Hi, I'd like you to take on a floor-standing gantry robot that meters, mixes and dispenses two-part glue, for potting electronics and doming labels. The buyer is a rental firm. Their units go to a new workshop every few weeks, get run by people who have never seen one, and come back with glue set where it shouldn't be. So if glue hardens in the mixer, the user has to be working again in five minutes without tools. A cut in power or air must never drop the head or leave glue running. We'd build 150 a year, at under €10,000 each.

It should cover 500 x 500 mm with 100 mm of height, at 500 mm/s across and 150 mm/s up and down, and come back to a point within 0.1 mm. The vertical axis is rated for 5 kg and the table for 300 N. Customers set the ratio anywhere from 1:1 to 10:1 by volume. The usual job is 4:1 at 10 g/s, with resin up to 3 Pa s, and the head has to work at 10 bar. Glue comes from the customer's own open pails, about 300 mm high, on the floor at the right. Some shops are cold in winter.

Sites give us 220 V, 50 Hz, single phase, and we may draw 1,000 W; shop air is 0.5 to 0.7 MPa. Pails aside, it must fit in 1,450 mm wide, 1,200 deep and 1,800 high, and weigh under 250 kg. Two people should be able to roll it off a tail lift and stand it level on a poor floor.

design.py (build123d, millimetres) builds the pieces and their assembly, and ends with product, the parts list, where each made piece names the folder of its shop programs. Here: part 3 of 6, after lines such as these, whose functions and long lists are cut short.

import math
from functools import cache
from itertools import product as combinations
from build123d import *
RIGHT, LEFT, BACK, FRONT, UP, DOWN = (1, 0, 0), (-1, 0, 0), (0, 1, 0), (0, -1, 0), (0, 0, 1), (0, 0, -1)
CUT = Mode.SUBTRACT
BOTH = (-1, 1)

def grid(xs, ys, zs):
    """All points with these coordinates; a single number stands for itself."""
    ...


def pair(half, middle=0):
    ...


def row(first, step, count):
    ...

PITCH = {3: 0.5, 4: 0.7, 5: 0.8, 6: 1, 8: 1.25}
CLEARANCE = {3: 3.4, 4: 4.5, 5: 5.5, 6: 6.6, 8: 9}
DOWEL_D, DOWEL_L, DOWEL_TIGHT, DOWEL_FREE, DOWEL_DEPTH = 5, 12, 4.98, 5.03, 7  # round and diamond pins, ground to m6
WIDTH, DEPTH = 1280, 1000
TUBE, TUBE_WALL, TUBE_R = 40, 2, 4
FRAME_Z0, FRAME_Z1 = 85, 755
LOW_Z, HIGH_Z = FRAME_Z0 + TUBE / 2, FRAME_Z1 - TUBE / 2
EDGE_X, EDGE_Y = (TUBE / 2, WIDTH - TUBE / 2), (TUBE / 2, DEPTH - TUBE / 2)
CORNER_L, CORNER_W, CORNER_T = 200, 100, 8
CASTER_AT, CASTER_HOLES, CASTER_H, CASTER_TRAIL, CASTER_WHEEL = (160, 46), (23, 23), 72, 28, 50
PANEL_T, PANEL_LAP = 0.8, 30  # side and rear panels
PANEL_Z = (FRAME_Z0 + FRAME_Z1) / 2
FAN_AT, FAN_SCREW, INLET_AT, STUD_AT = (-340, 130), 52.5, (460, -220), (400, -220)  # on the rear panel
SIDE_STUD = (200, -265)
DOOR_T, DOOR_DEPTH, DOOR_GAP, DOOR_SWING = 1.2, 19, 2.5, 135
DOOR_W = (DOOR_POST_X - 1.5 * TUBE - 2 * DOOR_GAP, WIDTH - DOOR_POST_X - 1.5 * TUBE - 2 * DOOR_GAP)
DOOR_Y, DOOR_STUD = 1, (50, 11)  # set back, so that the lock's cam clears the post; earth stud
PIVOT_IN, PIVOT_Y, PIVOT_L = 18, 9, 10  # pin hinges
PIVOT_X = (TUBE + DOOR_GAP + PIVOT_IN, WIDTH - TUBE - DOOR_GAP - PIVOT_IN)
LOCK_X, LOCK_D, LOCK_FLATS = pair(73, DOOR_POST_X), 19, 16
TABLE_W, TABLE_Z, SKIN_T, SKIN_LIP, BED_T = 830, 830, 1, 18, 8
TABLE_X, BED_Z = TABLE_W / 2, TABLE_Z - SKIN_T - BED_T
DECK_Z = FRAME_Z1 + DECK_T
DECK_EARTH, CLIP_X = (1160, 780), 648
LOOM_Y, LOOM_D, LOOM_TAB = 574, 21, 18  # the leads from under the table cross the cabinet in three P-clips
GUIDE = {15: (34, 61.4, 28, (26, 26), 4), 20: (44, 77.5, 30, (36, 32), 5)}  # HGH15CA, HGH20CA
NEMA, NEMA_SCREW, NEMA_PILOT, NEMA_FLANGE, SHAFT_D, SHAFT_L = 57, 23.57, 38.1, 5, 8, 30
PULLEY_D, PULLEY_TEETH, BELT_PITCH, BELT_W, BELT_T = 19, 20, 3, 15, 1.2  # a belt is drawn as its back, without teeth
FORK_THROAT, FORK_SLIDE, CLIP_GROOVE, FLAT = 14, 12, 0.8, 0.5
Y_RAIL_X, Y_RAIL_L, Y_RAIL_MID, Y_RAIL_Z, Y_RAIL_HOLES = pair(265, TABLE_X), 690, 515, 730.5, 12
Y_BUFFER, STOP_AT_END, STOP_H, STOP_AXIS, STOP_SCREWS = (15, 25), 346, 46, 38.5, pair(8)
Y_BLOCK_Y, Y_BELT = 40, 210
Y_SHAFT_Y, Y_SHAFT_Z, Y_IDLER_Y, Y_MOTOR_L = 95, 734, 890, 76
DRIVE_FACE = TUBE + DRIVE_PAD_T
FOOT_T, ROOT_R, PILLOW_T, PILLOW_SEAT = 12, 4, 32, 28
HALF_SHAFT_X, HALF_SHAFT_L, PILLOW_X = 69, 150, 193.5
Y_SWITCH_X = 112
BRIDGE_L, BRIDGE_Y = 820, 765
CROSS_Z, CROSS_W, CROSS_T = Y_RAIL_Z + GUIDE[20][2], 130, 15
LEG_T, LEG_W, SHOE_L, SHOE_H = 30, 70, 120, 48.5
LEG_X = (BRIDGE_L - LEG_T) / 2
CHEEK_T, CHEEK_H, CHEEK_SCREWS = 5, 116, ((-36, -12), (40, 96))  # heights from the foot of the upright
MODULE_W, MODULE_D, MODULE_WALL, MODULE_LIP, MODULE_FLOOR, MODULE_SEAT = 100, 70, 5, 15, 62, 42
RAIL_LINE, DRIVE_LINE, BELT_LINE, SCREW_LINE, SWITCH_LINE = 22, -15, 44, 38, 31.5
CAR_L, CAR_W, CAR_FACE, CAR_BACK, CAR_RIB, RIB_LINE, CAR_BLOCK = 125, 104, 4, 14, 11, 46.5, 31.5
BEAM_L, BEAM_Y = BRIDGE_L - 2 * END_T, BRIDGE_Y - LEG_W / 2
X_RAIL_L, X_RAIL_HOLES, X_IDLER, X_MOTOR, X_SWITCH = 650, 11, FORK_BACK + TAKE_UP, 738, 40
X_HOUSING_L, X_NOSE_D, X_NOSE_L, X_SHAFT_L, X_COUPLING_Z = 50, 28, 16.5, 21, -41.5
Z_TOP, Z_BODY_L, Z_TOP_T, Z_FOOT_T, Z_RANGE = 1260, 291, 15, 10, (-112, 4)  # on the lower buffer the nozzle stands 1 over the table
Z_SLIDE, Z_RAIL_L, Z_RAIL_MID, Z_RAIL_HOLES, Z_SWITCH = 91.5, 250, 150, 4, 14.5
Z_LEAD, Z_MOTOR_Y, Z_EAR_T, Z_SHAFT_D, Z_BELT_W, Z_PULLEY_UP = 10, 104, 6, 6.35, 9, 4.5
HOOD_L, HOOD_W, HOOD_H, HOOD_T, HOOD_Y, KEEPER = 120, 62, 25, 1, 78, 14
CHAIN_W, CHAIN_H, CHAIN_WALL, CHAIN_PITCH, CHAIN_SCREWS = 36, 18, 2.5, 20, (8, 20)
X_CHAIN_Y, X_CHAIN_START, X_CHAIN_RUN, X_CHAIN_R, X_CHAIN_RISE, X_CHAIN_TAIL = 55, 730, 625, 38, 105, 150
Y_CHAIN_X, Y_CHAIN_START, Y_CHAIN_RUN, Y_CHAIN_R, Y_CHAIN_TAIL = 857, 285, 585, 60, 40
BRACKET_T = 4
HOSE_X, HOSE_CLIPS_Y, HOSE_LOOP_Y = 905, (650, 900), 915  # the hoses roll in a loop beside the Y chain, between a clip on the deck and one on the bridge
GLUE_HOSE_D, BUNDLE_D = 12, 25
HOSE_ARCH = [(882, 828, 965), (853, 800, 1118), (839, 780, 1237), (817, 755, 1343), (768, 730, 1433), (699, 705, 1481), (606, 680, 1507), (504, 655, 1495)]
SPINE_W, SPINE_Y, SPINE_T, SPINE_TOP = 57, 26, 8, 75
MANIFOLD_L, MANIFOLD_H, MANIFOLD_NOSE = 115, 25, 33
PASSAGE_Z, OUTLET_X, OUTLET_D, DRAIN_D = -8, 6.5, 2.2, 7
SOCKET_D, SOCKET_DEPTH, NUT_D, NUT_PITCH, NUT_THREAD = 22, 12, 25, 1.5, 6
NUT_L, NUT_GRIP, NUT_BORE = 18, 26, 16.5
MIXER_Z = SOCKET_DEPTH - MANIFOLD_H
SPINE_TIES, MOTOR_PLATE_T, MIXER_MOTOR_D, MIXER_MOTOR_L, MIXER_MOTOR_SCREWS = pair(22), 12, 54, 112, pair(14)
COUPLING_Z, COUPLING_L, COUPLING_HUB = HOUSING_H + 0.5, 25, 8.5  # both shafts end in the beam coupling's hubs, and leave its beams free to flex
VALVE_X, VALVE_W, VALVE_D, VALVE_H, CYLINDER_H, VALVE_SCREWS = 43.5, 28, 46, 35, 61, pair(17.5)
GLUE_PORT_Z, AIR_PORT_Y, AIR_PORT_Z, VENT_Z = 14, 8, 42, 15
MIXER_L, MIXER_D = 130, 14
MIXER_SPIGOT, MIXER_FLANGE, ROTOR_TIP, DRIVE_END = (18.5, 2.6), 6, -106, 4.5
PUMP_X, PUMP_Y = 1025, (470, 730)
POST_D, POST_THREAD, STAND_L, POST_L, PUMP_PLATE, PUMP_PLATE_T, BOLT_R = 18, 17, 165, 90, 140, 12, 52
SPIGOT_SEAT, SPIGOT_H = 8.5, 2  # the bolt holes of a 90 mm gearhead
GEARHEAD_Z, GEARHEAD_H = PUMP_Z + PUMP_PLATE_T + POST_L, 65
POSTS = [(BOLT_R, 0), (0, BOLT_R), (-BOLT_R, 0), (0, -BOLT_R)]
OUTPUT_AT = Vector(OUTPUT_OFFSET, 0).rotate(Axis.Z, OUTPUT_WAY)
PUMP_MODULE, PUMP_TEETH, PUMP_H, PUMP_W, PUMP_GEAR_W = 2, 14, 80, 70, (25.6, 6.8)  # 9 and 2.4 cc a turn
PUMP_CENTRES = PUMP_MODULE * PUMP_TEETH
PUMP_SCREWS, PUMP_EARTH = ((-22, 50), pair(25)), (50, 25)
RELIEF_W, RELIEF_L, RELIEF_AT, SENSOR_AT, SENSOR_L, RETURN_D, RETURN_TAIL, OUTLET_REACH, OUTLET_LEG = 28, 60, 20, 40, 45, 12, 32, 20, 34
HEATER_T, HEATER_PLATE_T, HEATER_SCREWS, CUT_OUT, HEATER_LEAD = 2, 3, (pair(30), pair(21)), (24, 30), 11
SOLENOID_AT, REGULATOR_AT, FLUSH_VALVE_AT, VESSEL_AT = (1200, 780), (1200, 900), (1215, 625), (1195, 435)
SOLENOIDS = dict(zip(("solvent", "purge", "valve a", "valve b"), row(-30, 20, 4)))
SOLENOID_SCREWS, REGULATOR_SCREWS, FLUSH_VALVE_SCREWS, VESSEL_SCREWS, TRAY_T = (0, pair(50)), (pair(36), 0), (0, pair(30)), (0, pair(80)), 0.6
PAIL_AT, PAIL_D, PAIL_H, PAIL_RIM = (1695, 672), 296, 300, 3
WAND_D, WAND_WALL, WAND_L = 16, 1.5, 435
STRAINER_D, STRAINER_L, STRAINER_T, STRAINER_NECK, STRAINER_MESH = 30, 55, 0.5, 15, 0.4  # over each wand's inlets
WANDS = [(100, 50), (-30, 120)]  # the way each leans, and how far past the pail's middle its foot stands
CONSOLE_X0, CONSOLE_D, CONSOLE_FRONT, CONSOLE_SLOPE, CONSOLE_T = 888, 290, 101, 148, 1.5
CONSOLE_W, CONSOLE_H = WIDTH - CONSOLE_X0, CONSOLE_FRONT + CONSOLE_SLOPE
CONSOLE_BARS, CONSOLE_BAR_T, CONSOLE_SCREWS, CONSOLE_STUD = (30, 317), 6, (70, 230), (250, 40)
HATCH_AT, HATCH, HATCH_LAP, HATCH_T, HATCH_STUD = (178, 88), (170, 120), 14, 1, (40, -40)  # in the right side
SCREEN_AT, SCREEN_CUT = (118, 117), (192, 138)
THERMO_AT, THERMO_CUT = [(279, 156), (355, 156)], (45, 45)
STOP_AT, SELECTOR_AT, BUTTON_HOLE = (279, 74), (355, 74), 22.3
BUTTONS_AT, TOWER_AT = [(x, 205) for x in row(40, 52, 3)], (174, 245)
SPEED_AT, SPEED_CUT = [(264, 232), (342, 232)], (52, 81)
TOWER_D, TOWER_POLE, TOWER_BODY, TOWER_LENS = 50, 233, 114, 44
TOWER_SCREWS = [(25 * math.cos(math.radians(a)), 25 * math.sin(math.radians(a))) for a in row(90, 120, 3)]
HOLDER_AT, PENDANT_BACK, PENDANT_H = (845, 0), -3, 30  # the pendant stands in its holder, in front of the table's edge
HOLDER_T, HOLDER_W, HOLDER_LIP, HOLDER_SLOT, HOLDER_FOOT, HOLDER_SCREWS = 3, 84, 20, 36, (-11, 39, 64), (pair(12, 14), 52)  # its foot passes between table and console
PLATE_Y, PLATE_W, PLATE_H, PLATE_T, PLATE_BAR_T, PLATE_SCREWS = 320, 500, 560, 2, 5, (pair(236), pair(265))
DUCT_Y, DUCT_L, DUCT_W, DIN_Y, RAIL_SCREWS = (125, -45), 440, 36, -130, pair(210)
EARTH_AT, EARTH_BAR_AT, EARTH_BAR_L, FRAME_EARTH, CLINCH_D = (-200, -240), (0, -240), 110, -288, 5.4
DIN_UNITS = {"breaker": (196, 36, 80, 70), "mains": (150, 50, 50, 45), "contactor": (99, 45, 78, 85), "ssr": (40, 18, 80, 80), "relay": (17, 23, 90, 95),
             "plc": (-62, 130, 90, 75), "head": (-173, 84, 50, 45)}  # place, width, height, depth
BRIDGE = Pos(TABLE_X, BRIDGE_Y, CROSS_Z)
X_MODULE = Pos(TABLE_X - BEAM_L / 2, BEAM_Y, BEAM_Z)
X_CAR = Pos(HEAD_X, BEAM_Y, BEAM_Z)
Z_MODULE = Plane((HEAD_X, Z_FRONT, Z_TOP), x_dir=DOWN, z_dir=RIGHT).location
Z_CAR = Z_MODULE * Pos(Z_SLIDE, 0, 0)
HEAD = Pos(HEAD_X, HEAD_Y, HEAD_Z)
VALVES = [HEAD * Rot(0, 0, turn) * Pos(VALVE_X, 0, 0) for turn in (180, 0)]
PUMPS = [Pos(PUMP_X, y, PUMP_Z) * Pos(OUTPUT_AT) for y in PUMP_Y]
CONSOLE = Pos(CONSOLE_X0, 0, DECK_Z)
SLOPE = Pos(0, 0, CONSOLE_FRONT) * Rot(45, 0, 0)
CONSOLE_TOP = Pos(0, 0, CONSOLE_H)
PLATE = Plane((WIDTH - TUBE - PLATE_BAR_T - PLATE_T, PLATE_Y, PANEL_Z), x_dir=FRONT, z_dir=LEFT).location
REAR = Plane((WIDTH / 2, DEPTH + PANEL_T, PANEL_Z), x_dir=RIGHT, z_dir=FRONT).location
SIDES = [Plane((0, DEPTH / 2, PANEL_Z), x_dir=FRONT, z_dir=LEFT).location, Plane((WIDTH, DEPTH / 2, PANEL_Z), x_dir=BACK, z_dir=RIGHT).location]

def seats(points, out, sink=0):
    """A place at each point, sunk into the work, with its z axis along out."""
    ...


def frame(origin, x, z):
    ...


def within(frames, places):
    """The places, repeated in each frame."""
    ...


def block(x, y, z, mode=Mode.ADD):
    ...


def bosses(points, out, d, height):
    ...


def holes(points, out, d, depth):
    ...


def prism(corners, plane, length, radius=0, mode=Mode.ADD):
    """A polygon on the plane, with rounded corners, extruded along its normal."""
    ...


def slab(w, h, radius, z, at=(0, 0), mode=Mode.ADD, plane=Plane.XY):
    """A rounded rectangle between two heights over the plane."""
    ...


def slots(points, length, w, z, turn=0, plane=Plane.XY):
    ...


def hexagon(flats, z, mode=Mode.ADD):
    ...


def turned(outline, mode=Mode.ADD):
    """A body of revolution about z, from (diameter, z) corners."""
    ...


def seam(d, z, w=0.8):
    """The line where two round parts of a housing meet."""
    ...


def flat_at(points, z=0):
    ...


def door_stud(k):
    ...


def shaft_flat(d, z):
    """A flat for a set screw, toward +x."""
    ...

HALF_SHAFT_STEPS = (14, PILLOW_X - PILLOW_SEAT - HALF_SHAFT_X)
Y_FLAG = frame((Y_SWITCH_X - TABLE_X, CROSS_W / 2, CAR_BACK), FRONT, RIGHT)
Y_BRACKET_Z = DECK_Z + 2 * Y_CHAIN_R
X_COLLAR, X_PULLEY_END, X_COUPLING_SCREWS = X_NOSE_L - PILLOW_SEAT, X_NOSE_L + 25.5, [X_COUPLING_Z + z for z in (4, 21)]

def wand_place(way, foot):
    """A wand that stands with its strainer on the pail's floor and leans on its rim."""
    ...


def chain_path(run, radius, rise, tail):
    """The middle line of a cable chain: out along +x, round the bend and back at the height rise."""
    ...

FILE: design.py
def cable_chain(run, radius, rise, tail):
    """Side plates, a pair of cross bars in each link and an open bracket at each end; x along it, y up."""
    path, bracket, edge, inside = chain_path(run, radius, rise, tail), 28, CHAIN_H / 2, CHAIN_W / 2 - CHAIN_WALL
    count = round((path.length - 2 * bracket) / CHAIN_PITCH)
    pitch = (path.length - 2 * bracket) / count
    hinges = row(bracket, pitch, count + 1)

    @cache
    def centre(s):
        return path @ (s / path.length), (path % (s / path.length)).rotate(Axis.Z, 90)

    def at(s, off):
        return centre(s)[0] + centre(s)[1] * off

    def bar(s0, s1, side):
        return Face(Wire.make_polygon([at(s0, side * edge), at(s1, side * edge), at(s1, side * (edge - 2)), at(s0, side * (edge - 2))]))

    teeth = [(0, edge), *[(s + step, off) for s in hinges for step, off in ((-2, edge), (0, edge - 4), (2, edge))], (path.length, edge)]
    plate = Face(Wire.make_polygon([at(s, off) for s, off in teeth] + [at(s, -off) for s, off in teeth[::-1]]))
    bars = [bar(s + 2, s + pitch - 2, side) for s in hinges[:-1] for side in BOTH] + [bar(0, bracket - 2, -1), bar(path.length - bracket + 2, path.length, 1)]
    with BuildPart() as piece:
        add([Solid.extrude(Pos(0, 0, z) * plate, (0, 0, CHAIN_WALL)) for z in (-CHAIN_W / 2, inside)]
            + [Solid.extrude(Pos(0, 0, -inside) * face, (0, 0, 2 * inside)) for face in bars])
        holes([(x + s, y, 0) for x, y in ((0, 0), (run - tail, rise)) for s in CHAIN_SCREWS], FRONT, CLEARANCE[4], 3)
    return piece.part


# Keyed M8 sockets: four on top for the chain's cables, the others for the head's own leads
SOCKETS = {**{f"in {k}": ((-17, y, z), LEFT) for k, (y, z) in enumerate(combinations(pair(7), (19, 35)))}, "z motor": ((-7, -17, 32), FRONT), "brake": ((6, -17, 14), FRONT),
           "z home": ((17, 8, 25), RIGHT), "mixer": ((6, 17, 34), BACK), "hall": ((-6, 17, 34), BACK)}
SOCKET_H = 5


def junction_box():
    with BuildPart() as piece:
        slab(34, 34, 3, (0, 50))
        slab(60, 12, 3, (0, 2))
        for at, out in SOCKETS.values():
            bosses([at], out, 8, SOCKET_H)
        holes(grid(pair(24), 0, 0), DOWN, CLEARANCE[4], 2)
    return piece.part


# ================================================================ Bought: head, pumps and air
def mixer_motor_case():
    with BuildPart() as piece:
        bosses([(0, 0, 0)], UP, MIXER_MOTOR_D, MIXER_MOTOR_L)
        chamfer(piece.edges().filter_by(GeomType.CIRCLE), 1)
        for z in (12, MIXER_MOTOR_L - 14):
            seam(MIXER_MOTOR_D, z)
        bosses([(0, 0, 0)], DOWN, 22, 2)
        holes([(0, 0, -2)], DOWN, SHAFT_D + 0.1, MIXER_MOTOR_L - 6)
        holes([(0, 0, 13.9)], DOWN, 28.6, 80.2)
        holes(grid(MIXER_MOTOR_SCREWS, MIXER_MOTOR_SCREWS, 0), DOWN, 4, 8)
    return piece.part


def mixer_motor_rotor():
    out = SPINE_TOP - COUPLING_Z - COUPLING_L + COUPLING_HUB
    with BuildPart() as piece:
        bosses([(0, 0, -out)], UP, SHAFT_D, out + MIXER_MOTOR_L - 10)
        bosses([(0, 0, 14)], UP, 28, 80)
        shaft_flat(SHAFT_D, (-out, -8))
    return piece.part


def mixer_tube():
    """Disposable; its mouth is z = 0. A bead above the blades and a bar under the tip keep the rotor in it, so that the two come off together"""
    (spigot, ring_room), flange, bell = MIXER_SPIGOT, SOCKET_D - 0.2, NUT_BORE - 0.2
    with BuildPart() as piece:
        turned([(15.6, 0), (spigot, 0), (spigot, -ring_room), (flange, -ring_room), (flange, -MIXER_FLANGE), (bell, -MIXER_FLANGE), (bell, -26), (MIXER_D, -30), (MIXER_D, -104),
                (12, -108), (11, -MIXER_L), (4, -MIXER_L), (4, -112), (11.6, -104), (11.6, -31.3), (9.8, -30.4), (11.6, -29.5), (13.4, -25), (13.4, -4)])
        block(pair(5.2), pair(0.6), (ROTOR_TIP - 3, ROTOR_TIP))
    return piece.part


def mixer_rotor():
    """Six stages of four blades, offset and pitched in turn; its hub slides on the shaft's D."""
    with BuildPart() as piece:
        turned([(0, -5), (8, -5), (8, -17), (4.5, -20), (4.5, ROTOR_TIP + 3), (1.5, ROTOR_TIP), (0, ROTOR_TIP)])
        for k in range(6):
            with Locations((0, 0, -36 - 12 * k)), PolarLocations(3.2, 4, 45 * (k % 2)):
                Box(3.6, 1.2, 8, rotation=(22 if k % 2 else -22, 0, 0))
        with BuildSketch(Plane.XY.offset(-5)):
            Circle(DRIVE_END / 2 + 0.05)
            with Locations((DRIVE_END / 2 - FLAT + 1.05, 0)):
                Rectangle(2, 6, mode=CUT)
        extrude(amount=-9.2, mode=CUT)
    return piece.part


@cache
def elbow(thread, length, flats, reach, leg, d, bore, branch=0):
    """A hose elbow: its thread points to -z, its leg to +x. branch: the tail that makes it a tee."""
    with BuildPart() as piece:
        bosses([(0, 0, 0)], DOWN, thread, length)
        hexagon(flats, (0, 0.4 * flats))
        bosses([(0, 0, 0)], UP, d, reach)
        with Locations((0, 0, reach)):
            Box(d + 1, d + 1, d + 1)
        bosses([(0, 0, reach)], RIGHT, d - 1, leg)
        bosses([(0.6 * leg, 0, reach)], RIGHT, d + 1.5, 0.4 * leg)
        if branch:
            bosses([(0, 0, reach)], LEFT, RETURN_D + 2, branch)
            holes([(-branch, 0, reach)], LEFT, 9, branch)
        holes([(0, 0, -length)], DOWN, bore, length + reach + bore / 2 + 0.3)
        holes([(leg, 0, reach)], RIGHT, bore - 0.2, leg)
    return piece.part


@cache
def gearmotor_case():
    """90 mm frame; the gearhead's face is z = 0, with its corners on the axes."""
    with BuildPart() as piece:
        with BuildSketch():
            RectangleRounded(90, 90, 8, rotation=45)
        extrude(amount=GEARHEAD_H)
        turned([(0, GEARHEAD_H), (90, GEARHEAD_H), (90, 166), (98, 166), (98, 208), (92, 212), (0, 212)])
        for z in (12, GEARHEAD_H - 11):  # seams of the gear case's lid and of the motor's flange
            with BuildSketch(Plane.XY.offset(z)):
                Circle(70)
                RectangleRounded(89, 89, 7.5, rotation=45, mode=CUT)
            extrude(amount=0.8, mode=CUT)
        seam(90, 154)
        slab(44, 26, 4, (90, 145), (0, 50), plane=Plane.XY.rotated((0, 0, 45)))  # terminal box
        with Locations((0, 0, 212)), PolarLocations(27, 12):
            Box(24, 4, 4, mode=CUT)  # fan grille
        for x, y in ((49, 0), (-49, 0), (0, -49), (0, 49)):
            bosses([(0.96 * x, 0.96 * y, 176)], (x, y, 0), 6, 3.6)  # cowl screws
        bosses([OUTPUT_AT], DOWN, 34, 3)
        holes(flat_at(POSTS), DOWN, SPIGOT_SEAT, GEARHEAD_H)
        holes([OUTPUT_AT + Vector(0, 0, -3)], DOWN, 15.1, 48)
        holes([OUTPUT_AT + Vector(0, 0, 14.9)], DOWN, 46.5, 16.2)
    return piece.part


@cache
def gearmotor_shaft():
    with BuildPart() as piece:
        bosses([(0, 0, -38)], UP, 15, 82)
        bosses([(0, 0, 15)], UP, 46, 16)
        block((4, 9.5), pair(2.5), (-38, -12))  # 5 mm key
    return piece.part


@cache
def jaw_coupling():
    with BuildPart() as piece:
        turned([(0, 0), (40, 0), (40, 21), (38, 21), (38, 34), (40, 34), (40, 55), (0, 55)])
        holes([(0, 0, 0)], DOWN, 12.02, 23)
        block((0, 7.8), pair(2.01), (0, 23), CUT)
        holes([(0, 0, 55)], UP, 15.02, 23)
        block((0, 9.8), pair(2.51), (32, 55), CUT)
        holes([(20, 0, 11)], RIGHT, 6, 14)
    return piece.part


def heater_threads():
    return [(x + PUMP_CENTRES / 2, y, z) for x, y, z in grid(*HEATER_SCREWS, -PUMP_H)]


@cache
def pump_body(gear_w):
    """Three plates and a packed gland; the drive shaft is z, the top face z = 0."""
    middle, centres, tip = -PUMP_H / 2, grid((0, PUMP_CENTRES), 0, 0), PUMP_MODULE * (PUMP_TEETH + 2)
    with BuildPart() as piece:
        slab(92, PUMP_W, 8, (-PUMP_H, 0), (PUMP_CENTRES / 2, 0))
        turned([(0, 0), (40, 0), (40, 6), (30, 6), (30, 16), (0, 16)])
        hexagon(27, (16, 24))
        holes([(x, y, middle + gear_w / 2 + 0.03) for x, y, _ in centres], UP, tip + 0.1, gear_w + 0.06)
        holes([(x, y, -12) for x, y, _ in centres], UP, 12.06, PUMP_H - 22)
        holes([(0, 0, 24)], UP, 12.06, 40)
        holes([(PUMP_CENTRES / 2, PUMP_W / 2, middle)], BACK, 6, PUMP_W)
        holes([(PUMP_CENTRES / 2, PUMP_W / 2, middle)], BACK, 20.96, 14)  # G1/2 inlet
        holes([(PUMP_CENTRES / 2, -PUMP_W / 2, middle)], FRONT, 13.16, 12)  # G1/4 outlet
        holes(grid(*PUMP_SCREWS, 0), UP, 6, 12)
        holes(heater_threads(), DOWN, 4, 8)
    return piece.part


@cache
def pump_gear(gear_w, driving):
    """An involute spur gear on its shaft."""
    pitch = PUMP_MODULE * PUMP_TEETH / 2
    base, involute = pitch * math.cos(math.radians(20)), lambda a: math.tan(a) - a
    radii = [base + (pitch + PUMP_MODULE - base) * f for f in (0, 0.2, 0.45, 0.72, 1)]
    half = [(math.pi / 2 - 0.04) / PUMP_TEETH + involute(math.radians(20)) - involute(math.acos(base / r)) for r in radii]
    flank = [(pitch - 1.25 * PUMP_MODULE, 0.85 * half[0]), *zip(radii, half)]
    tooth = [(r, -a) for r, a in flank] + flank[::-1]
    steps = [(k + 0.5 * (not driving)) * math.tau / PUMP_TEETH for k in range(PUMP_TEETH)]
    with BuildPart() as piece:
        prism([(r * math.cos(s + a), r * math.sin(s + a)) for s in steps for r, a in tooth], Plane.XY.offset(-PUMP_H / 2 - gear_w / 2), gear_w)
        bosses([(0, 0, 11 - PUMP_H)], UP, 12, PUMP_H + 41 if driving else PUMP_H - 24)
        if driving:
            block((3.5, 7.5), pair(2), (30, 52))  # 4 mm key
    return piece.part


@cache
def heater_pad():
    with BuildPart() as piece:
        slab(80, 58, 4, (-HEATER_T, 0))
        slab(*CUT_OUT, 2, (-12, -HEATER_T))  # cut-out and thermocouple
        holes(grid(*HEATER_SCREWS, 0), UP, CLEARANCE[4], HEATER_T)
    return piece.part


@cache
def relief_valve():
    """In line on the pump's outlet, which is z = 0. Its poppet, in the bonnet, opens to the return tail, and isn't drawn"""
    with BuildPart() as piece:
        bosses([(0, 0, 0)], DOWN, 13.16, 10)
        hexagon(19, (0, 6))
        slab(RELIEF_W, RELIEF_W, 2, (6, RELIEF_L))
        bosses([(0, 0, RELIEF_AT)], RIGHT, 20, 42)
        bosses([(0, 0, RELIEF_AT)], RIGHT, 10, 50)
        bosses([(0, 0, RELIEF_AT)], BACK, RETURN_D + 2, RETURN_TAIL)
        holes([(0, RETURN_TAIL, RELIEF_AT)], BACK, 9, RETURN_TAIL - 6)
        holes([(0, 0, RELIEF_L)], UP, 6, RELIEF_L + 10)
        holes([(0, 0, RELIEF_L)], UP, 13.16, 11)  # G1/4
        holes([(-RELIEF_W / 2, 0, SENSOR_AT)], LEFT, 13.16, 9)  # G1/4
        holes([(-RELIEF_W / 2, 0, SENSOR_AT)], LEFT, 4, RELIEF_W / 2)
    return piece.part


@cache
def pressure_sensor():
    with BuildPart() as piece:
        turned([(0, -8), (13.16, -8), (13.16, 0), (19, 0), (19, SENSOR_L - 12), (12, SENSOR_L - 12), (12, SENSOR_L), (0, SENSOR_L)])
        hexagon(20, (0, 7))
    return piece.part

def solenoid_bank():
    with BuildPart() as piece:
        slab(40, 112, 2, (0, 16))
        for y in SOLENOIDS.values():
            slab(36, 18, 1, (16, 42), (0, y))
            slab(26, 18, 2, (18, 42), (31, y))
            bosses([(-8, y, 42)], UP, 10, 12)
        holes(grid(*SOLENOID_SCREWS, 0), DOWN, CLEARANCE[4], 16)
    return piece.part


def flush_valve():
    """Solvent comes in at the front, purge air at the back and pilot air on top; both outlets face left."""
    with BuildPart() as piece:
        slab(30, 72, 4, (0, 3))
        slab(36, 36, 2, (3, 36))
        turned([(0, 36), (32, 36), (32, 58), (10, 60), (10, 70), (0, 70)])
        bosses([(0, -24, 22)], BACK, 10, 48)
        bosses(grid(0, pair(7), 14), LEFT, 8, 28)
        holes(grid(*FLUSH_VALVE_SCREWS, 0), DOWN, CLEARANCE[4], 3)
    return piece.part


def air_regulator():
    with BuildPart() as piece:
        slab(86, 40, 4, (0, 3))
        turned([(0, 3), (38, 3), (38, 55), (0, 55)])
        slab(44, 44, 4, (55, 95))
        turned([(0, 95), (30, 95), (28, 125), (0, 125)])
        bosses([(0, 22, 75)], BACK, 40, 18)  # gauge
        bosses([(-27, 0, 75)], RIGHT, 13, 54)
        block(pair(15), (-42, -22), (60, 90))  # pressure switch
        holes(grid(*REGULATOR_SCREWS, 0), DOWN, CLEARANCE[4], 3)
    return piece.part


def flush_vessel():
    with BuildPart() as piece:
        slab(36, 180, 4, (0, 3))
        turned([(0, 3), (110, 3), (128, 14), (128, 170), (140, 170), (140, 184), (0, 184)])
        turned([(0, 5), (108, 5), (124, 15), (124, 178), (0, 178)], CUT)
        bosses([(-20, 40, 184)], UP, 14, 22)  # outlet
        slab(28, 28, 3, (184, 208), (35, 20))  # regulator
        bosses([(35, 20, 208)], UP, 20, 14)
        bosses([(0, -40, 184)], UP, 14, 32)  # safety valve
        holes(grid(*VESSEL_SCREWS, 0), DOWN, 5, 3)
        holes(grid(*VESSEL_SCREWS, 0), DOWN, 15, 1.2)  # squeezes the washers that seal the tray by a fifth
    return piece.part


def drip_tray():
    """EN 631 GN 1/4, 100 deep; drawn without its draft"""
    with BuildPart() as piece:
        slab(140, 243, 20, (0, 100))
        slab(162, 265, 15, (100 - TRAY_T, 100))
        slab(140 - 2 * TRAY_T, 243 - 2 * TRAY_T, 20 - TRAY_T, (TRAY_T, 100), mode=CUT)
        holes(grid(*VESSEL_SCREWS, 0), DOWN, CLEARANCE[4], TRAY_T)
    return piece.part


def pail():
    with BuildPart() as piece:
        turned([(0, 0), (PAIL_D - 10, 0), (PAIL_D, 5), (PAIL_D + 2, PAIL_H - PAIL_RIM), (PAIL_D, PAIL_H - PAIL_RIM), (PAIL_D - 2, 5.4), (PAIL_D - 10.8, 1), (0, 1)])
        with Locations((0, 0, PAIL_H - PAIL_RIM)):
            Torus(PAIL_D / 2 + 1, PAIL_RIM)
    return piece.part


@cache
def strainer():
    """Keeps crumbs and cured skin out of pump and valve; its slit neck springs on to the wand. The mesh is drawn as slots"""
    t, inside, neck, top = STRAINER_T, STRAINER_D - 2 * STRAINER_T, WAND_D + 2 * STRAINER_T, STRAINER_L + STRAINER_NECK
    with BuildPart() as piece:
        turned([(0, -t), (STRAINER_D, -t), (STRAINER_D, STRAINER_L + t), (neck, STRAINER_L + t), (neck, top - 1), (neck + 2, top), (WAND_D + 2, top), (WAND_D, top - 1),
                (WAND_D, STRAINER_L), (inside, STRAINER_L), (inside, 0), (0, 0)])
        with Locations((0, 0, STRAINER_L / 2)), PolarLocations(STRAINER_D / 2, 36, 5):
            Box(4 * t, STRAINER_MESH, STRAINER_L - 6, mode=CUT)
        block(pair(0.5), pair(WAND_D), (STRAINER_L + 4, top), CUT)
    return piece.part


@cache
def hose_clamp():
    """The hose's wall under the band is drawn with it"""
    with BuildPart() as piece:
        turned([(WAND_D, 0), (23, 0), (23, 10), (WAND_D, 10)])
        bosses([(14, -9, 5)], BACK, 8, 20)
    return piece.part


# ================================================================ Bought: controls
@cache
def panel_unit(face, cut, proud, depth):
    """An instrument with its bezel on z = 0 and its case behind the panel."""
    with BuildPart() as piece:
        slab(*face, 2, (0, proud))
        chamfer(piece.edges().group_by(Axis.Z)[-1], min(1.5, proud / 2))
        slab(cut[0] - 0.6, cut[1] - 0.6, 1, (-depth, 0))
    return piece.part


@cache
def panel_clip(cut):
    with BuildPart() as piece:
        slab(cut[0] + 6, cut[1] + 6, 2, (-CONSOLE_T - 10, -CONSOLE_T))
        slab(cut[0] - 0.6, cut[1] - 0.6, 1, (-CONSOLE_T - 10, -CONSOLE_T), mode=CUT)
    return piece.part


def screen_case():
    with BuildPart() as piece:
        add(panel_unit((200, 146), SCREEN_CUT, 6, 32))
        slab(155, 87, 0, (4, 6), (-2, 5), CUT)
    return piece.part


def screen_glass():
    with BuildPart() as piece:
        slab(155, 87, 0, (4, 5), (-2, 5))
    return piece.part


@cache
def temperature_controller():
    with BuildPart() as piece:
        add(panel_unit((48, 48), THERMO_CUT, 6, 78))
        slab(38, 24, 1, (5.4, 6), (0, 7), CUT)
        for x in row(-15, 10, 4):
            slab(8, 8, 1.5, (6, 7), (x, -14))
    return piece.part


@cache
def speed_controller():
    with BuildPart() as piece:
        add(panel_unit((60, 100), SPEED_CUT, 2, 95))
        turned([(0, 2), (22, 2), (22, 5), (16, 6), (15, 18), (0, 18)])
        slab(16, 10, 1, (2, 5), (0, -32))
    return piece.part


def operator_body():
    """The threaded neck and contact block of a 22 mm control."""
    bosses([(0, 0, 0)], DOWN, 22, 16)
    slab(17, 13, 1, (-42, -16))


@cache
def push_button():
    with BuildPart() as piece:
        operator_body()
        turned([(0, 0), (28, 0), (28, 4), (25, 7), (20, 7), (20, 6), (19, 6), (19, 8), (0, 8)])
    return piece.part


def stop_button_body():
    with BuildPart() as piece:
        operator_body()
        turned([(0, 0), (29, 0), (29, 9), (26, 12), (0, 12)])
    return piece.part


def stop_button_head():
    with BuildPart() as piece:
        turned([(0, 12), (20, 12), (20, 18), (40, 19), (40, 27), (36, 30.5), (22, 33), (0, 33.5)])
    return piece.part


def selector_body():
    with BuildPart() as piece:
        operator_body()
        turned([(0, 0), (31, 0), (31, 7), (28, 10), (0, 10)])
    return piece.part


def selector_knob():
    with BuildPart() as piece:
        bosses([(0, 0, 10)], UP, 23, 5)
        slab(30, 7, 3, (15, 27), (3, 0))
    return piece.part


def tower_stand():
    top = TOWER_POLE + TOWER_BODY
    with BuildPart() as piece:
        turned([(0, 0), (68, 0), (68, 4), (38, 4), (24, 14), (20, 28), (15, 28), (15, TOWER_POLE), (TOWER_D - 4, TOWER_POLE), (TOWER_D - 2, top - 10), (TOWER_D, top - 10), (TOWER_D, top), (0, top)])
        for z in row(top - 42, 5, 6):
            block(pair(12), (-TOWER_D / 2, 5 - TOWER_D / 2), (z, z + 2), CUT)  # the buzzer's slots
        seam(TOWER_D - 4, TOWER_POLE + 8)
        holes([(0, 0, 0)], DOWN, 11, TOWER_POLE)
        holes(flat_at(TOWER_SCREWS), DOWN, 5, 4)
    return piece.part


@cache
def tower_lens():
    with BuildPart() as piece:
        turned([(0, 0), (TOWER_D - 2, 0), (TOWER_D, 1), (TOWER_D, TOWER_LENS - 1), (TOWER_D - 2, TOWER_LENS), (0, TOWER_LENS)])
        seam(TOWER_D, TOWER_LENS - 4)
    return piece.part


def pendant_case():
    half = [(39, 0), (39, 92), (62, 104), (62, 185), (50, 197)]
    with BuildPart() as piece:
        prism([*half, *[(-x, y) for x, y in half[::-1]]], Plane.XY, PENDANT_H, 8)
        chamfer(piece.edges().group_by(Axis.Z)[-1], 2.5)
        with BuildSketch(Plane.XY.offset(PENDANT_H / 2)):  # seam of the two shells
            Rectangle(200, 500)
            with BuildSketch(mode=Mode.PRIVATE) as waist:
                Polygon(*half, *[(-x, y) for x, y in half[::-1]], align=None)
                fillet(waist.vertices(), 8)
                offset(amount=-0.6)
            add(waist.sketch, mode=CUT)
        extrude(amount=1, mode=CUT)
        slab(72, 44, 2, (PENDANT_H - 1.5, PENDANT_H), (0, 152), CUT)
        with Locations((0, 62, PENDANT_H)), GridLocations(14, 15, 4, 6):
            Box(10, 10, 1.6)
    return piece.part


def pendant_display():
    with BuildPart() as piece:
        slab(72, 44, 2, (PENDANT_H - 1.5, PENDANT_H - 0.5), (0, 152))
    return piece.part


def pendant_plug():
    with BuildPart() as piece:
        prism([(-16, 0), (-16, -14), (-7, -32), (7, -32), (16, -14), (16, 0)], Plane.XY.offset(PENDANT_H / 2 - 8), 16, 2)
        bosses(grid(pair(12.5), -14, PENDANT_H / 2), FRONT, 5, 18)  # thumb screws
    return piece.part


# ================================================================ Bought: electrics
@cache
def eared_unit(size, fins=False):
    """A driver, supply or controller with two fixing ears and a terminal strip."""
    w, h, depth = size
    with BuildPart() as piece:
        slab(w, h, 1, (0, depth))
        slab(min(w, 30), h + 20, 2, (0, 2))
        holes(grid(0, pair(h / 2 + 5), 0), DOWN, CLEARANCE[4], 2)
        if fins:
            for z in row(10, 8, 7):
                block((-w / 2, 8 - w / 2), pair(h), (z, z + 5), CUT)
            block((2, 12), pair(h / 2 - 12), (depth, depth + 8))
        else:
            block(pair(w / 2 - 12), (6 - h / 2, 18 - h / 2), (depth, depth + 8))
            slots(grid(row(16 - w / 2, 12, int(w / 12) - 2), 12, 0), 44, 4, (depth - 1, depth), 90)
    return piece.part


def din_rail():
    """EN 60715, 35 x 7.5."""
    half = [(13.5, 0), (13.5, 6.5), (17.5, 6.5), (17.5, 7.5), (12.5, 7.5), (12.5, 1)]
    with BuildPart() as piece:
        prism([*half, *[(-y, z) for y, z in half[::-1]]], Plane.YZ.offset(-DUCT_L / 2), DUCT_L)
        holes(grid(RAIL_SCREWS, 0, 0), DOWN, CLEARANCE[4], 1)
    return piece.part


@cache
def din_unit(kind):
    _, w, h, depth = DIN_UNITS[kind]
    half = [(17.55, 7.5), (17.55, 6.5), (16.9, 6.5), (18, 4), (h / 2, 4), (h / 2, 0.7 * depth), (0.28 * h, 0.7 * depth), (0.28 * h, depth)]
    with BuildPart() as piece:
        prism([*half, *[(-y, z) for y, z in half[::-1]]], Plane.YZ.offset(-w / 2), w)
        poles = {"mains": 8, "head": 20}.get(kind, max(int(w / 12), 2))
        holes(grid([(k + 0.5) * w / poles - w / 2 for k in range(poles)], pair(0.39 * h), 0.7 * depth), UP, 3, 3)
    return piece.part


@cache
def wiring_duct():
    with BuildPart() as piece:
        block(pair(DUCT_L / 2), pair(DUCT_W / 2), (0, 40))
        block(pair(DUCT_L / 2), pair(DUCT_W / 2 - 1.5), (2, 40), CUT)
        with Locations((0, 0, 23)), GridLocations(20, 0, 21, 1):
            Box(10, DUCT_W, 38, mode=CUT)
        holes(grid(RAIL_SCREWS, 0, 0), DOWN, CLEARANCE[4], 2)
    return piece.part


@cache
def earth_lug(m=4):
    with BuildPart() as piece:
        slab(18 + m, 5 + m, 4, (0, 1), (6, 0))
        holes([(0, 0, 0)], DOWN, m + 0.3, 1)
    return piece.part


def earth_bar():
    with BuildPart() as piece:
        block(pair(EARTH_BAR_L / 2), pair(4.5), (0, 12))
        slab(EARTH_BAR_L + 22, 9, 2, (0, 2))
        holes(grid(row(-45, 10, 10), 0, 12), UP, 4, 2)
        holes(grid(pair(EARTH_BAR_L / 2 + 6), 0, 0), DOWN, CLEARANCE[4], 2)
    return piece.part


# ================================================================ Places
def along_y(x, z, way=BACK):
    return frame((x, DEPTH / 2, z), way, UP)


def standing(x, y, z0, z1):
    """A post between two heights, with its vent toward the inside."""
    return frame((x, y, (z0 + z1) / 2), UP, LEFT if y < DEPTH / 2 else RIGHT)


def lifted(places, *heights):
    return within(places, [Pos(0, 0, z) for z in heights])


def on_flat(d, length, z):
    """A set screw that bears on the flat of a shaft."""
    return seats([(d / 2 - FLAT + length, 0, z)], RIGHT)


def pinned(point, out):
    """A pin that stands half out of its hole."""
    return frame(point, RIGHT, out) * Pos(0, 0, -DOWEL_L / 2)


def shoe_pins(y):
    return [pinned((0, y, 0), DOWN), pinned((0, y, SHOE_H), UP)]


CORNERS = [Pos(x, y, FRAME_Z0 - CORNER_T / 2) * Rot(180 * (y > 0), 180 * (x > 0), 0) for y in (0, DEPTH) for x in (0, WIDTH)]
FEET = [Pos(x, y, 0) for y in EDGE_Y for x in EDGE_X]
CASTERS = [Pos(x, y, FRAME_Z0 - CORNER_T) for y in pair(DEPTH / 2 - CASTER_AT[1], DEPTH / 2) for x in pair(WIDTH / 2 - CASTER_AT[0], WIDTH / 2)]
TRIMS = [along_y(TUBE / 2, FRAME_Z1), along_y(TABLE_W - TUBE / 2, FRAME_Z1, FRONT)]
TABLE = Pos(TABLE_X, DEPTH / 2, BED_Z)
DOORS = [frame((PIVOT_X[k] + (1 - 2 * k) * (DOOR_W[k] / 2 - PIVOT_IN), DOOR_Y, PANEL_Z), RIGHT, BACK) for k in (0, 1)]
LOCKS = [frame((x, DOOR_Y, PANEL_Z), RIGHT, FRONT) for x in LOCK_X]
PIVOTS = seats(grid(PIVOT_X, DOOR_Y + PIVOT_Y, FRAME_Z0 + TUBE), UP) + seats(grid(PIVOT_X, DOOR_Y + PIVOT_Y, FRAME_Z1 - TUBE), DOWN)
Y_RAILS = [frame((x, Y_RAIL_MID, Y_RAIL_Z), BACK, UP) for x in Y_RAIL_X]
Y_STOPS = within(Y_RAILS, [Rot(0, 0, turn) * Pos(STOP_AT_END, 0, 0) for turn in (180, 0)])
Y_DRIVE = Pos(TABLE_X, DRIVE_FACE, Y_SHAFT_Z)
Y_MOTOR = frame((TABLE_X + Y_MOTOR_L / 2, Y_SHAFT_Y, Y_SHAFT_Z), UP, RIGHT)
PILLOWS = [Y_DRIVE * Rot(0, turn, 0) * Pos(PILLOW_X, 0, 0) for turn in (180, 0)]
CROSS_SHAFTS = [frame((TABLE_X + side * HALF_SHAFT_X, Y_SHAFT_Y, Y_SHAFT_Z), UP, (side, 0, 0)) for side in BOTH]
Y_COUPLINGS, Y_PULLEYS = lifted(CROSS_SHAFTS, -13), lifted(CROSS_SHAFTS, HALF_SHAFT_STEPS[1] + PILLOW_SEAT + 0.5)
IDLERS = [frame((x, Y_IDLER_Y, Y_SHAFT_Z), FRONT, UP) for x in pair(Y_BELT, TABLE_X)] + [X_MODULE * Pos(X_IDLER, BELT_LINE, DRIVE_LINE)]
IDLER_PINS = within(IDLERS, [Rot(-90, 0, 0)])
ANCHORS = [frame((TABLE_X + side * Y_BELT, BRIDGE_Y, Y_SHAFT_Z + PULLEY_D / 2), (0, side, 0), DOWN) for side in BOTH] + [X_CAR * Pos(0, BELT_LINE, DRIVE_LINE - PULLEY_D / 2)]
SWITCHES = [frame((Y_SWITCH_X, BRIDGE_Y + CROSS_W / 2 + 32, Y_RAIL_Z), FRONT, RIGHT), X_MODULE * Pos(X_SWITCH, MODULE_SEAT, SWITCH_LINE), Z_MODULE * Pos(Z_SWITCH, MODULE_SEAT, SWITCH_LINE)]
FLAGS = [BRIDGE * Y_FLAG, *within([X_CAR, Z_CAR], [Pos(-CAR_L / 2, 0, SWITCH_LINE)])]
SHOES = [BRIDGE * Pos(x, 0, CROSS_T) for x in pair(LEG_X)]
LEGS = lifted(SHOES, SHOE_H)
CHEEKS = [leg * frame((inward * (LEG_T / 2 - CHEEK_T), 0, 0), UP, (inward, 0, 0)) for leg, inward in zip(LEGS, (1, -1))]
ENDS = [X_MODULE, X_MODULE * Pos(BEAM_L, 0, 0)]
X_RAIL, Z_RAIL = X_MODULE * frame((BEAM_L / 2, MODULE_SEAT, RAIL_LINE), RIGHT, FRONT), Z_MODULE * frame((Z_RAIL_MID, MODULE_SEAT, RAIL_LINE), RIGHT, FRONT)
CAR_BLOCKS = [frame((x, MODULE_SEAT, RAIL_LINE), RIGHT, FRONT) for x in pair(CAR_BLOCK)]
X_DRIVE = X_MODULE * frame((X_MOTOR, MODULE_D, DRIVE_LINE), RIGHT, FRONT)
X_MOTOR_AT, X_PULLEY = X_DRIVE * Pos(0, 0, -X_HOUSING_L), X_DRIVE * Pos(0, 0, X_PULLEY_END) * Rot(180, 0, 0)
Z_FOOT = Z_MODULE * Pos(Z_BODY_L, 0, 0)
Z_SCREW = Z_MODULE * frame((-Z_TOP_T, SCREW_LINE, DRIVE_LINE), FRONT, LEFT)
Z_MOTOR = Z_MODULE * frame((Z_EAR_T - Z_TOP_T, Z_MOTOR_Y, DRIVE_LINE), BACK, LEFT)
Z_PULLEYS = [Z_SCREW * Pos(0, 0, Z_PULLEY_UP), Z_MOTOR * Pos(0, 0, Z_EAR_T + Z_PULLEY_UP)]
HOOD = Z_MODULE * frame((-Z_TOP_T - HOOD_H, HOOD_Y, DRIVE_LINE), BACK, RIGHT)
X_CHAIN = X_MODULE * frame((X_CHAIN_START, X_CHAIN_Y, MODULE_W / 2), LEFT, BACK)
Y_CHAIN = frame((Y_CHAIN_X, Y_CHAIN_START, DECK_Z), BACK, RIGHT)
Y_BRACKET = Pos(TABLE_X + BRIDGE_L / 2, BRIDGE_Y, Y_BRACKET_Z)
JUNCTION = Z_MODULE * frame((63, 45, -MODULE_W / 2 - BRACKET_T), RIGHT, DOWN)
SPINDLE = HEAD * Rot(0, 0, -90)
MIXER = HEAD * Pos(0, 0, MIXER_Z)
GLUE_ELBOWS = within(VALVES, [frame((VALVE_W / 2, 0, GLUE_PORT_Z), UP, RIGHT)])
AIR_ELBOWS = within(VALVES, [frame((VALVE_W / 2, AIR_PORT_Y, VALVE_H + AIR_PORT_Z), UP, RIGHT)])
FLUSH_ELBOWS = [HEAD * frame((side * MANIFOLD_L / 2, 0, PASSAGE_Z), BACK, (side, 0, 0)) * Rot(0, 0, 30 * side) for side in BOTH]
GEARHEADS = [Pos(PUMP_X, y, GEARHEAD_Z) for y in PUMP_Y]
INLETS = [p * frame((PUMP_CENTRES / 2, PUMP_W / 2, -PUMP_H / 2), UP, BACK) * Rot(0, 0, turn) for p, turn in zip(PUMPS, (0, -55))]
RELIEFS = within(PUMPS, [frame((PUMP_CENTRES / 2, -PUMP_W / 2, -PUMP_H / 2), LEFT, FRONT)])
OUTLETS, SENSORS = lifted(RELIEFS, RELIEF_L), within(RELIEFS, [frame((-RELIEF_W / 2, 0, SENSOR_AT), BACK, LEFT)])
HEATERS = within(PUMPS, [Pos(PUMP_CENTRES / 2, 0, -PUMP_H)])
HEATER_CLIPS = within(HEATERS, [frame((HEATER_SCREWS[0][1], HEATER_LEAD, -HEATER_T - HEATER_PLATE_T), BACK, DOWN)])
HEATER_SEATS = [(x, y, z - 2 * (min(x, y) > 0)) for x, y, z in grid(*HEATER_SCREWS, -HEATER_T - HEATER_PLATE_T)]  # one screw holds the lead's clip too
WAND_PLACES = [wand_place(*w) for w in WANDS]
SCREEN, STOP_BUTTON, SELECTOR = [CONSOLE * SLOPE * Pos(at) for at in (SCREEN_AT, STOP_AT, SELECTOR_AT)]
THERMOS = [CONSOLE * SLOPE * Pos(at) for at in THERMO_AT]
BUTTONS, SPEEDS = [[CONSOLE * CONSOLE_TOP * Pos(at) for at in points] for points in (BUTTONS_AT, SPEED_AT)]
TOWER = CONSOLE * CONSOLE_TOP * Pos(TOWER_AT)
HOLDER = Pos(*HOLDER_AT, DECK_Z)
PENDANT = HOLDER * frame((0, PENDANT_BACK, HOLDER_T), RIGHT, FRONT)
HOSE_CLIPS = [frame((HOSE_X, y, z), LEFT, UP) for y, z in zip(HOSE_CLIPS_Y, (DECK_Z, Y_BRACKET_Z))]
LOOP_LOW, LOOP_HIGH = [z + BUNDLE_D / 2 + 1 for z in (DECK_Z, Y_BRACKET_Z)]
LOOP = [(HOSE_CLIPS_Y[0] - 8, LOOP_LOW, BACK), (HOSE_CLIPS_Y[0] + 8, LOOP_LOW, BACK), (HOSE_LOOP_Y, LOOP_LOW, BACK), (HOSE_LOOP_Y + Y_CHAIN_R, LOOP_LOW + Y_CHAIN_R, UP),
        (HOSE_LOOP_Y, LOOP_HIGH, FRONT), (HOSE_CLIPS_Y[1] - 8, LOOP_HIGH, FRONT)]
ARCH = [Vector(HOSE_X, HOSE_CLIPS_Y[1] - 60, LOOP_HIGH), *map(Vector, HOSE_ARCH), Vector(425, 640, 1465)]
ARCH_WAYS = [(b - a).normalized() + (c - b).normalized() for a, b, c in zip(ARCH, ARCH[1:], ARCH[2:])]
BUNDLE = [frame((HOSE_X, y, z), RIGHT, way) for y, z, way in LOOP] + [frame(at, Vector(BACK).cross(way), way) for at, way in zip(ARCH[1:], ARCH_WAYS)]
BUNDLE_BODIES = ["frame"] * 2 + ["bridge"] * (len(BUNDLE) - 3) + ["carriage"]
TRAY, FLUSH_VALVE, SOLENOID_BANK, REGULATOR = [Pos(*at, DECK_Z) for at in (VESSEL_AT, FLUSH_VALVE_AT, SOLENOID_AT, REGULATOR_AT)]
VESSEL = TRAY * Pos(0, 0, TRAY_T)
LOOM_CLIPS = [frame((x, LOOM_Y, z - TUBE / 2), BACK, DOWN) for x, z in (*[(x, HIGH_Z - TUBE) for x in Y_RAIL_X], (PUMP_X, HIGH_Z))]
LEAD_CLIP = frame((CLIP_X, TUBE, HIGH_Z), RIGHT, BACK)
HATCH_PLACE = CONSOLE * frame((CONSOLE_W, *HATCH_AT), BACK, RIGHT)
# Earth points: z = 0 is the inner face, on which the lug lies
PANEL_EARTHS = [REAR * Pos(*STUD_AT, PANEL_T), *within(SIDES, [Pos(SIDE_STUD) * Rot(180, 0, 0)]), CONSOLE * frame((CONSOLE_STUD[0], CONSOLE_D - CONSOLE_T, CONSOLE_STUD[1]), LEFT, FRONT),
                HATCH_PLACE * Pos(HATCH_STUD) * Rot(180, 0, 0)]
DOOR_EARTHS = [DOORS[k] * frame(door_stud(k), RIGHT, FRONT) * Pos(0, 0, DOOR_T) for k in (0, 1)]
SCREWED_EARTHS = [PLATE * Pos(EARTH_AT), PLATE * Pos(PLATE_SCREWS[0][0], FRAME_EARTH, -PLATE_T), frame((*DECK_EARTH, FRAME_Z1), RIGHT, DOWN)]
PUMP_EARTHS = within(PUMPS, [Pos(*PUMP_EARTH, PUMP_PLATE_T)])


# ================================================================ Words of the parts list
S235, DC01, C45, ALLOY, HARD, SPRING = "mild steel S235", "steel DC01", "steel C45", "alloy steel 42CrMo4", "bearing steel 100Cr6", "spring steel"
AL6061, AL6063, AL5052, AL7075 = "aluminium 6061-T6", "aluminium 6063-T6", "aluminium 5052-H32", "aluminium 7075-T6"
SS304, SS303, SS420 = "stainless steel 304", "stainless steel 303", "stainless steel 420"
WHITE, BLUE, MOTOR_BLACK, BLACK, RUBBER, DIN_GREY = "#e6eae4 paint", "#0c3c94 paint", "#18181a paint", "black plastic", "black rubber", "#d8d8d2 plastic"
SILVER, GOLD, YELLOW_GOLD = "aluminium", "#c8921e anodised aluminium", "#e0b010 anodised aluminium"
STEEL, ZINC, STAINLESS, BLACKED = "steel", "zinc steel", "stainless steel", "blackened steel"
Y_STEPPER = "stepper motor NEMA 23, 57 x 76, double shaft, 2.2 N m, 4 A"
X_STEPPER = "stepper motor NEMA 23, 57 x 76, 2 N m, 4 A"
Z_STEPPER = "stepper motor NEMA 23, 57 x 56, 1.2 N m, 3 A, with spring-applied brake 1 N m, 24 V"
JAW_COUPLING = "backlash-free jaw coupling 25 x 25, 8 to 8, 5 N m"
BALL_SCREW = "ball screw 12 x 10 with flanged nut, ends machined"
MIXER_MOTOR = "brushless motor 54 x 112 with Hall sensors, 48 V 80 W, 0.25 N m, 3000 rpm"
DYNAMIC_MIXER = "disposable dynamic mixer 14 x 130 with captive rotor"
GEARMOTOR = "geared induction motor 90 mm, 220 V 120 W, with tachogenerator, 15:1, 9 N m, 90 rpm"
GEAR_PUMP = ("metering gear pump 9 cc a turn, 30 bar", "metering gear pump 2.4 cc a turn, 30 bar")
LOCK = "cam lock 19 x 40 with detent and two keys"
HMI = "touch screen 7 inch, 24 V 7 W"
E_STOP = "emergency stop button 22 mm, mushroom 40, two break contacts"
SELECTOR_SWITCH = "selector switch 22 mm, 250 V 10 A"
TOWER_LAMP = "signal tower 50 mm, three LED lamps and a buzzer, 24 V, on a pole"
TEACH_PENDANT = "teach pendant with keypad, display and D-sub plug"


def made(folder, material, finish, threads=None):
    return {"folder": folder, "material": material, "finish": finish, **({"threads": threads} if threads else {})}


def standard(size, finish=None):
    return {"bought": size, **({"finish": finish} if finish else {})}


def bought(name, material, finish, grams=None, threads=None):
    return {"bought": name, "material": material, "finish": finish, **({"grams": grams} if grams else {}), **({"threads": threads} if threads else {})}


def female(d, pitch, start, way, length):
    return {"male": False, "d": d, "pitch": pitch, "from": list(start), "to": list(Vector(start) + Vector(way) * length)}


def male(d, pitch, start, way, length):
    return {**female(d, pitch, start, way, length), "male": True}


def block_threads(size):
    _, _, top, (along, across), m = GUIDE[size]
    return [female(m, PITCH[m], p, DOWN, m + 1) for p in grid(pair(along / 2), pair(across / 2), top)]


COUPLING_THREADS = [female(4, 0.7, p, LEFT, 6) for p in grid(10, 0, (4, 21))]
JAW_THREADS = [female(4, 0.7, p, LEFT, 8.5) for p in grid(12.5, 0, (4, 21))]
PUMP_THREADS = [*[female(6, 1, p, DOWN, 12) for p in grid(*PUMP_SCREWS, 0)], female(20.96, 1.814, (PUMP_CENTRES / 2, PUMP_W / 2, -PUMP_H / 2), FRONT, 14),
                female(13.16, 1.337, (PUMP_CENTRES / 2, -PUMP_W / 2, -PUMP_H / 2), BACK, 12), *[female(4, 0.7, p, UP, 8) for p in heater_threads()]]
NECK = [male(22, 1, (0, 0, 0), DOWN, 16)]
COPIES = {
    "Tall post": 2, "Post": 2, "Side rail": 3, "Channel rail": 2, "Cross rail": 3, "Table stub": 2, "Table rail": 2, "Bearer": 2, "Rail pad": 2, "Idler shelf": 2,
    "Corner plate": 4, "Floor sheet": 2, "Door stop": 2, "Plate bar": 2, "Weld nut": 4, "Foot nut": 4, "Foot": 4, "Caster fork": 4, "Caster wheel": 4,
    "Caster screw": 16, "Bed nut": 8, "Deck nut": 4, "Hinge nut": 4, "Side panel": 2, "Side panel screw": 12, "Rear panel screw": 8, "Fan screw": 4, "Fan nut": 4, "Earth stud": 5,
    "Door stud": 2, "Panel earth lug": 7, "Earth nut": 7, "Hinge washer": 2, "Hinge pin": 4, "Lock barrel": 2, "Lock plug": 2, "Lock nut": 2, "Lock cam": 2,
    "Cam washer": 2, "Cam screw": 2, "Bed screw": 8, "Skin screw": 6, "Channel trim": 2, "Trim screw": 4, "Deck screw": 4, "Grommet": 2, "Y rail": 2, "Y rail screw": 24,
    "Y guide block": 4, "Stop block": 4, "Stop screw": 8, "Y buffer": 4, "Mount screw": 3, "Y motor screw": 4, "Y coupling": 2, "Y coupling screw": 4, "Pillow block": 2,
    "Pillow screw": 4, "Y bearing inner": 4, "Y bearing outer": 4, "Bearing sleeve": 2, "Pulley guard": 2, "Guard screw": 4, "Cross shaft": 2, "Y shim": 2,
    "Y pulley": 2, "Y pulley screw": 2, "Y belt": 2, "Idler fork": 3, "Idler pin": 3, "Idler bearing inner": 9, "Idler bearing outer": 9, "Idler shim": 6,
    "Idler clip": 6, "Fork lock screw": 3, "Y tension screw": 2, "Belt anchor": 3, "Belt clamp": 3, "Clamp screw": 12, "Home switch": 3, "Switch screw": 6,
    "Home flag": 2, "Flag screw": 6, "Cross plate screw": 16, "Anchor screw": 4, "Upright shoe": 2, "Shoe screw": 4, "Upright screw": 4, "Shoe dowel": 4, "Shoe pin": 4,
    "Upright dowel": 2, "Upright pin": 2, "Beam screw": 6, "End block screw": 4, "X rail screw": 11, "X motor screw": 4,
    "X bearing inner": 2, "X bearing outer": 2, "X coupling screw": 2, "Drive dowel": 6, "Upright cheek": 2, "Cheek screw": 8, "Beam cover screw": 4, "Y bracket screw": 2,
    "Y chain screw": 4, "X chain screw": 4, "X guide block": 2, "X stop spacer": 2, "X buffer": 2, "Carriage screw": 10, "Z body screw": 4, "Z rail screw": 4,
    "Z foot screw": 3, "Z top screw": 3, "Fixed bearing inner": 2, "Fixed bearing outer": 2, "Keeper washer": 2, "Keeper screw": 2, "Z pulley": 2, "Z pulley screw": 2,
    "Z motor screw": 4, "Z motor nut": 4, "Z dowel": 4, "Hood post": 2, "Hood screw": 2, "Z cover screw": 4, "Box screw": 2, "Z guide block": 2, "Ball nut screw": 4, "Slide screw": 8,
    "Nut block screw": 2, "Head plate screw": 4, "Spine screw": 4, "Spine tie": 4, "Housing screw": 2, "Mixer bearing inner": 2, "Mixer bearing outer": 2,
    "Mixer coupling screw": 2, "Mixer motor screw": 4, "Valve seat": 2, "Seat seal": 2, "Valve body": 2, "Valve screw": 4, "Rod seal": 4, "Gland ring": 2,
    "Valve cylinder": 2, "Cylinder screw": 4, "Valve rod": 2, "Valve piston": 2, "Piston seal": 2, "Valve spring": 2, "Cylinder plug": 2, "Plug seal": 2, "Flush elbow": 2, "Glue elbow": 2,
    "Air elbow": 2, "Pump stand": 8, "Stand screw": 8, "Pump plate": 2, "Pump plate screw": 8, "Motor post": 8, "Post screw": 8, "Pump earth lug": 2, "Pump screw": 8,
    "Pump coupling": 2, "Pump coupling screw": 2, "Gearmotor": 2, "Gearmotor shaft": 2, "Gearmotor screw": 8, "Inlet elbow": 2, "Outlet elbow": 2, "Pump heater": 2,
    "Gearmotor washer": 8, "Relief valve": 2, "Pressure sensor": 2, "Heater plate": 2, "Heater clip": 2, "Heater screw": 8, "Flush valve screw": 2, "Tray washer": 2,
    "Loom clip": 3, "Loom screw": 3, "Hose clip": 2, "Hose clip screw": 2,
    "Solenoid screw": 2, "Regulator screw": 2, "Vessel screw": 2, "Wand": 2, "Strainer": 2, "Hose clamp": 2, "Hatch screw": 4, "Console bar": 2, "Console screw": 4,
    "Temperature controller": 2, "Controller clip": 2, "Speed controller": 2, "Speed clip": 2, "Push button": 3, "Ring nut": 5, "Tower screw": 3, "Tower nut": 3, "Holder screw": 2,
    "Clinch nut": 23, "Plate screw": 4, "Stepper driver": 3, "Unit screw": 16, "Wiring duct": 2, "Duct screw": 6, "Heater relay": 2, "Earth lug": 3, "Earth screw": 3,
    "Standoff": 4, "Board screw": 4,
}


def each(*names):
    """Copies by name: "Post" is all of them, "Post-2" one, "Post-1:3" a run."""
    out = []
    for name in names:
        piece, _, which = name.partition("-")
        first, _, last = which.partition(":")
        numbers = range(int(first), int(last or first) + 1) if which else range(1, COPIES.get(piece, 1) + 1)
        out += [name] if name[0] == "@" else [f"{piece}-{n}" for n in numbers]
    return out


def joined(kind, *pairs):
    """Joins copy by copy; where one side has fewer copies, each of them takes an equal share of the others."""
    out = []
    for a, b in pairs:
        a, b = each(a), each(b)
        count = max(len(a), len(b))
        out += [[a[k * len(a) // count], b[k * len(b) // count], kind] for k in range(count)]
    return out


def put(way, travel, *names):
    return {"put": each(*names), "from": list(way), "travel": travel}


def lead_in(path, *names):
    return {"put": each(*names), "path": [list(move) for move in path]}


def laid(*names):
    return {"put": each(*names), "in_place": "threaded"}


def group(name, first, *steps):
    return {"group": name, "steps": [{"put": each(*first)}, *steps]}


def spot(place, *point):
    """A point of a placed piece, in the product."""
    return [round(v, 2) for v in (place * Pos(*point)).position]


def joint(name, kind, on, moves, place, axis, **more):
    return {"name": name, "type": kind, "on": on, "moves": moves, "at": spot(place, 0, 0, 0), "axis": list(axis), **more}

# ================================================================ Joins and order of assembly
WELDS = joined(  # MIG on the tubes and bars, TIG stitches on sheet
    "weld", ("Front sill", "Tall post-1"), ("Front sill", "Post-1"), ("Rear sill", "Tall post-2"), ("Rear sill", "Post-2"),
    ("Side rail-1", "Tall post"), ("Side rail-2", "Post"), ("Side rail-3", "Post"), ("Channel rail-1", "Tall post"),
    ("Floor rail", "Front sill"), ("Floor rail", "Rear sill"), ("Corner plate-1:2", "Front sill"), ("Corner plate-3:4", "Rear sill"), ("Weld nut", "Corner plate"),
    ("Floor sheet", "Floor rail"), ("Floor sheet", "Side rail-1:2"), ("Floor sheet", "Front sill"), ("Floor sheet", "Rear sill"),
    ("Door post", "Front sill"), ("Door post", "Front header"), ("Door stop", "Door post"),
    ("Front header", "Tall post-1"), ("Front header", "Post-1"), ("Rear header", "Tall post-2"), ("Rear header", "Post-2"),
    ("Channel rail-2", "Front header"), ("Channel rail-2", "Rear header"), ("Cross rail-1", "Front header"), ("Cross rail-1", "Rear header"),
    ("Bearer", "Front header"), ("Bearer", "Rear header"), ("Rail pad", "Bearer"), ("Idler shelf", "Bearer"), ("Switch lug", "Rail pad-1"), ("Drive pad", "Front header"),
    ("Plate bar", "Side rail-2"), ("Plate bar", "Side rail-3"), ("Table stub-1", "Front header"), ("Table stub-2", "Rear header"),
    ("Table rail", "Tall post"), ("Table rail", "Table stub"), ("Cross rail-2:3", "Table rail-1"), ("Cross rail-2:3", "Table rail-2"),
    ("Console side", "Console shell"), ("Hatch side", "Console shell"), ("Console bar", "Console shell"))
JOINS = [
    *WELDS,
    *joined("crimp", ("Bed nut-1", "Table rail-1"), *[(f"Bed nut-{n}", f"Table rail-{2 - n % 2}") for n in range(2, 9)],
            *[(f"Deck nut-{n}", "Front header" if n % 2 else "Rear header") for n in range(1, 5)], ("Hinge nut-1:2", "Front sill"), ("Hinge nut-3:4", "Front header")),
    *joined("press", ("Y bearing outer", "Pillow block"), ("Floating bearing outer", "Z foot plate"), ("Mixer bearing outer", "Mixer housing"), ("Shaft seal", "Manifold"),
            ("X bearing outer", "X drive housing"), ("Z dowel", "Z body"), ("Drive dowel", "Drive pad"), ("Valve seat", "Valve body"), ("Valve seat", "Manifold"),
            ("Standoff", "Electrical plate"), ("Clinch nut", "Electrical plate"), ("Door stud-1", "Left door"), ("Door stud-2", "Right door"),
            *[joint for pin in ("dowel", "pin") for joint in (
                (f"Shoe {pin}", "Upright shoe"), (f"Upright {pin}-1", "Left upright"), (f"Upright {pin}-2", "Right upright"), (f"Carriage {pin}", "X carriage"), (f"Slide {pin}", "Z slide"))]),
    *joined("snap", ("Idler clip", "Idler pin"), ("Screw circlip", "Ball screw"), ("Mixer snap ring", "Mixer housing"), ("Mains inlet", "Rear panel"), ("Grommet", "Deck"), ("Chain grommet", "Deck"),
            *[(unit, "DIN rail") for unit in ("Breaker", "Contactor", "Safety relay", "Heater relay", "PLC", "Mains terminals", "Terminal strip")]),
    *joined("clamp", ("Screen clip", "Touch screen"), ("Controller clip", "Temperature controller"), ("Speed clip", "Speed controller"), ("Hose clamp", "Wand"), ("Strainer", "Wand")),
    *joined("rests", ("Wand", "Pail"), ("Strainer", "Pail"), ("Pendant", "Pendant holder")),
]


def bearing_steps(way, travel, name, *numbers):
    return [put(way, travel, f"{name} inner-{n}", f"{name} outer-{n}") for n in numbers]


def idler_group(n, across, belt_side):
    """Three bearings and two shims in a fork, on a pin with two clips."""
    back = tuple(-v for v in across)
    return group(f"idler {n}", [f"Idler fork-{n}"], *bearing_steps(belt_side, 40, "Idler bearing", 3 * n - 2, 3 * n - 1, 3 * n),
                 put(belt_side, 40, f"Idler shim-{2 * n - 1}:{2 * n}"), put(back, 45, f"Idler pin-{n}"),
                 put(tuple(-v for v in belt_side), 50, f"Idler clip-{2 * n - 1}:{2 * n}"))


def half_shaft_group(n, out):
    return group(f"half shaft {n}", [f"Pillow block-{n}"], *bearing_steps(out, 40, "Y bearing", 2 * n - 1), put(out, 40, f"Bearing sleeve-{n}"),
                 *bearing_steps(out, 30, "Y bearing", 2 * n), put((-out[0], 0, 0), 110, f"Cross shaft-{n}"),
                 put(out, 35, f"Y shim-{n}"), put(out, 35, f"Y pulley-{n}"), put(UP, 30, f"Y pulley screw-{n}"),
                 put(out, 40, f"Pulley guard-{n}"), put(out, 50, f"Guard screw-{2 * n - 1}:{2 * n}"))
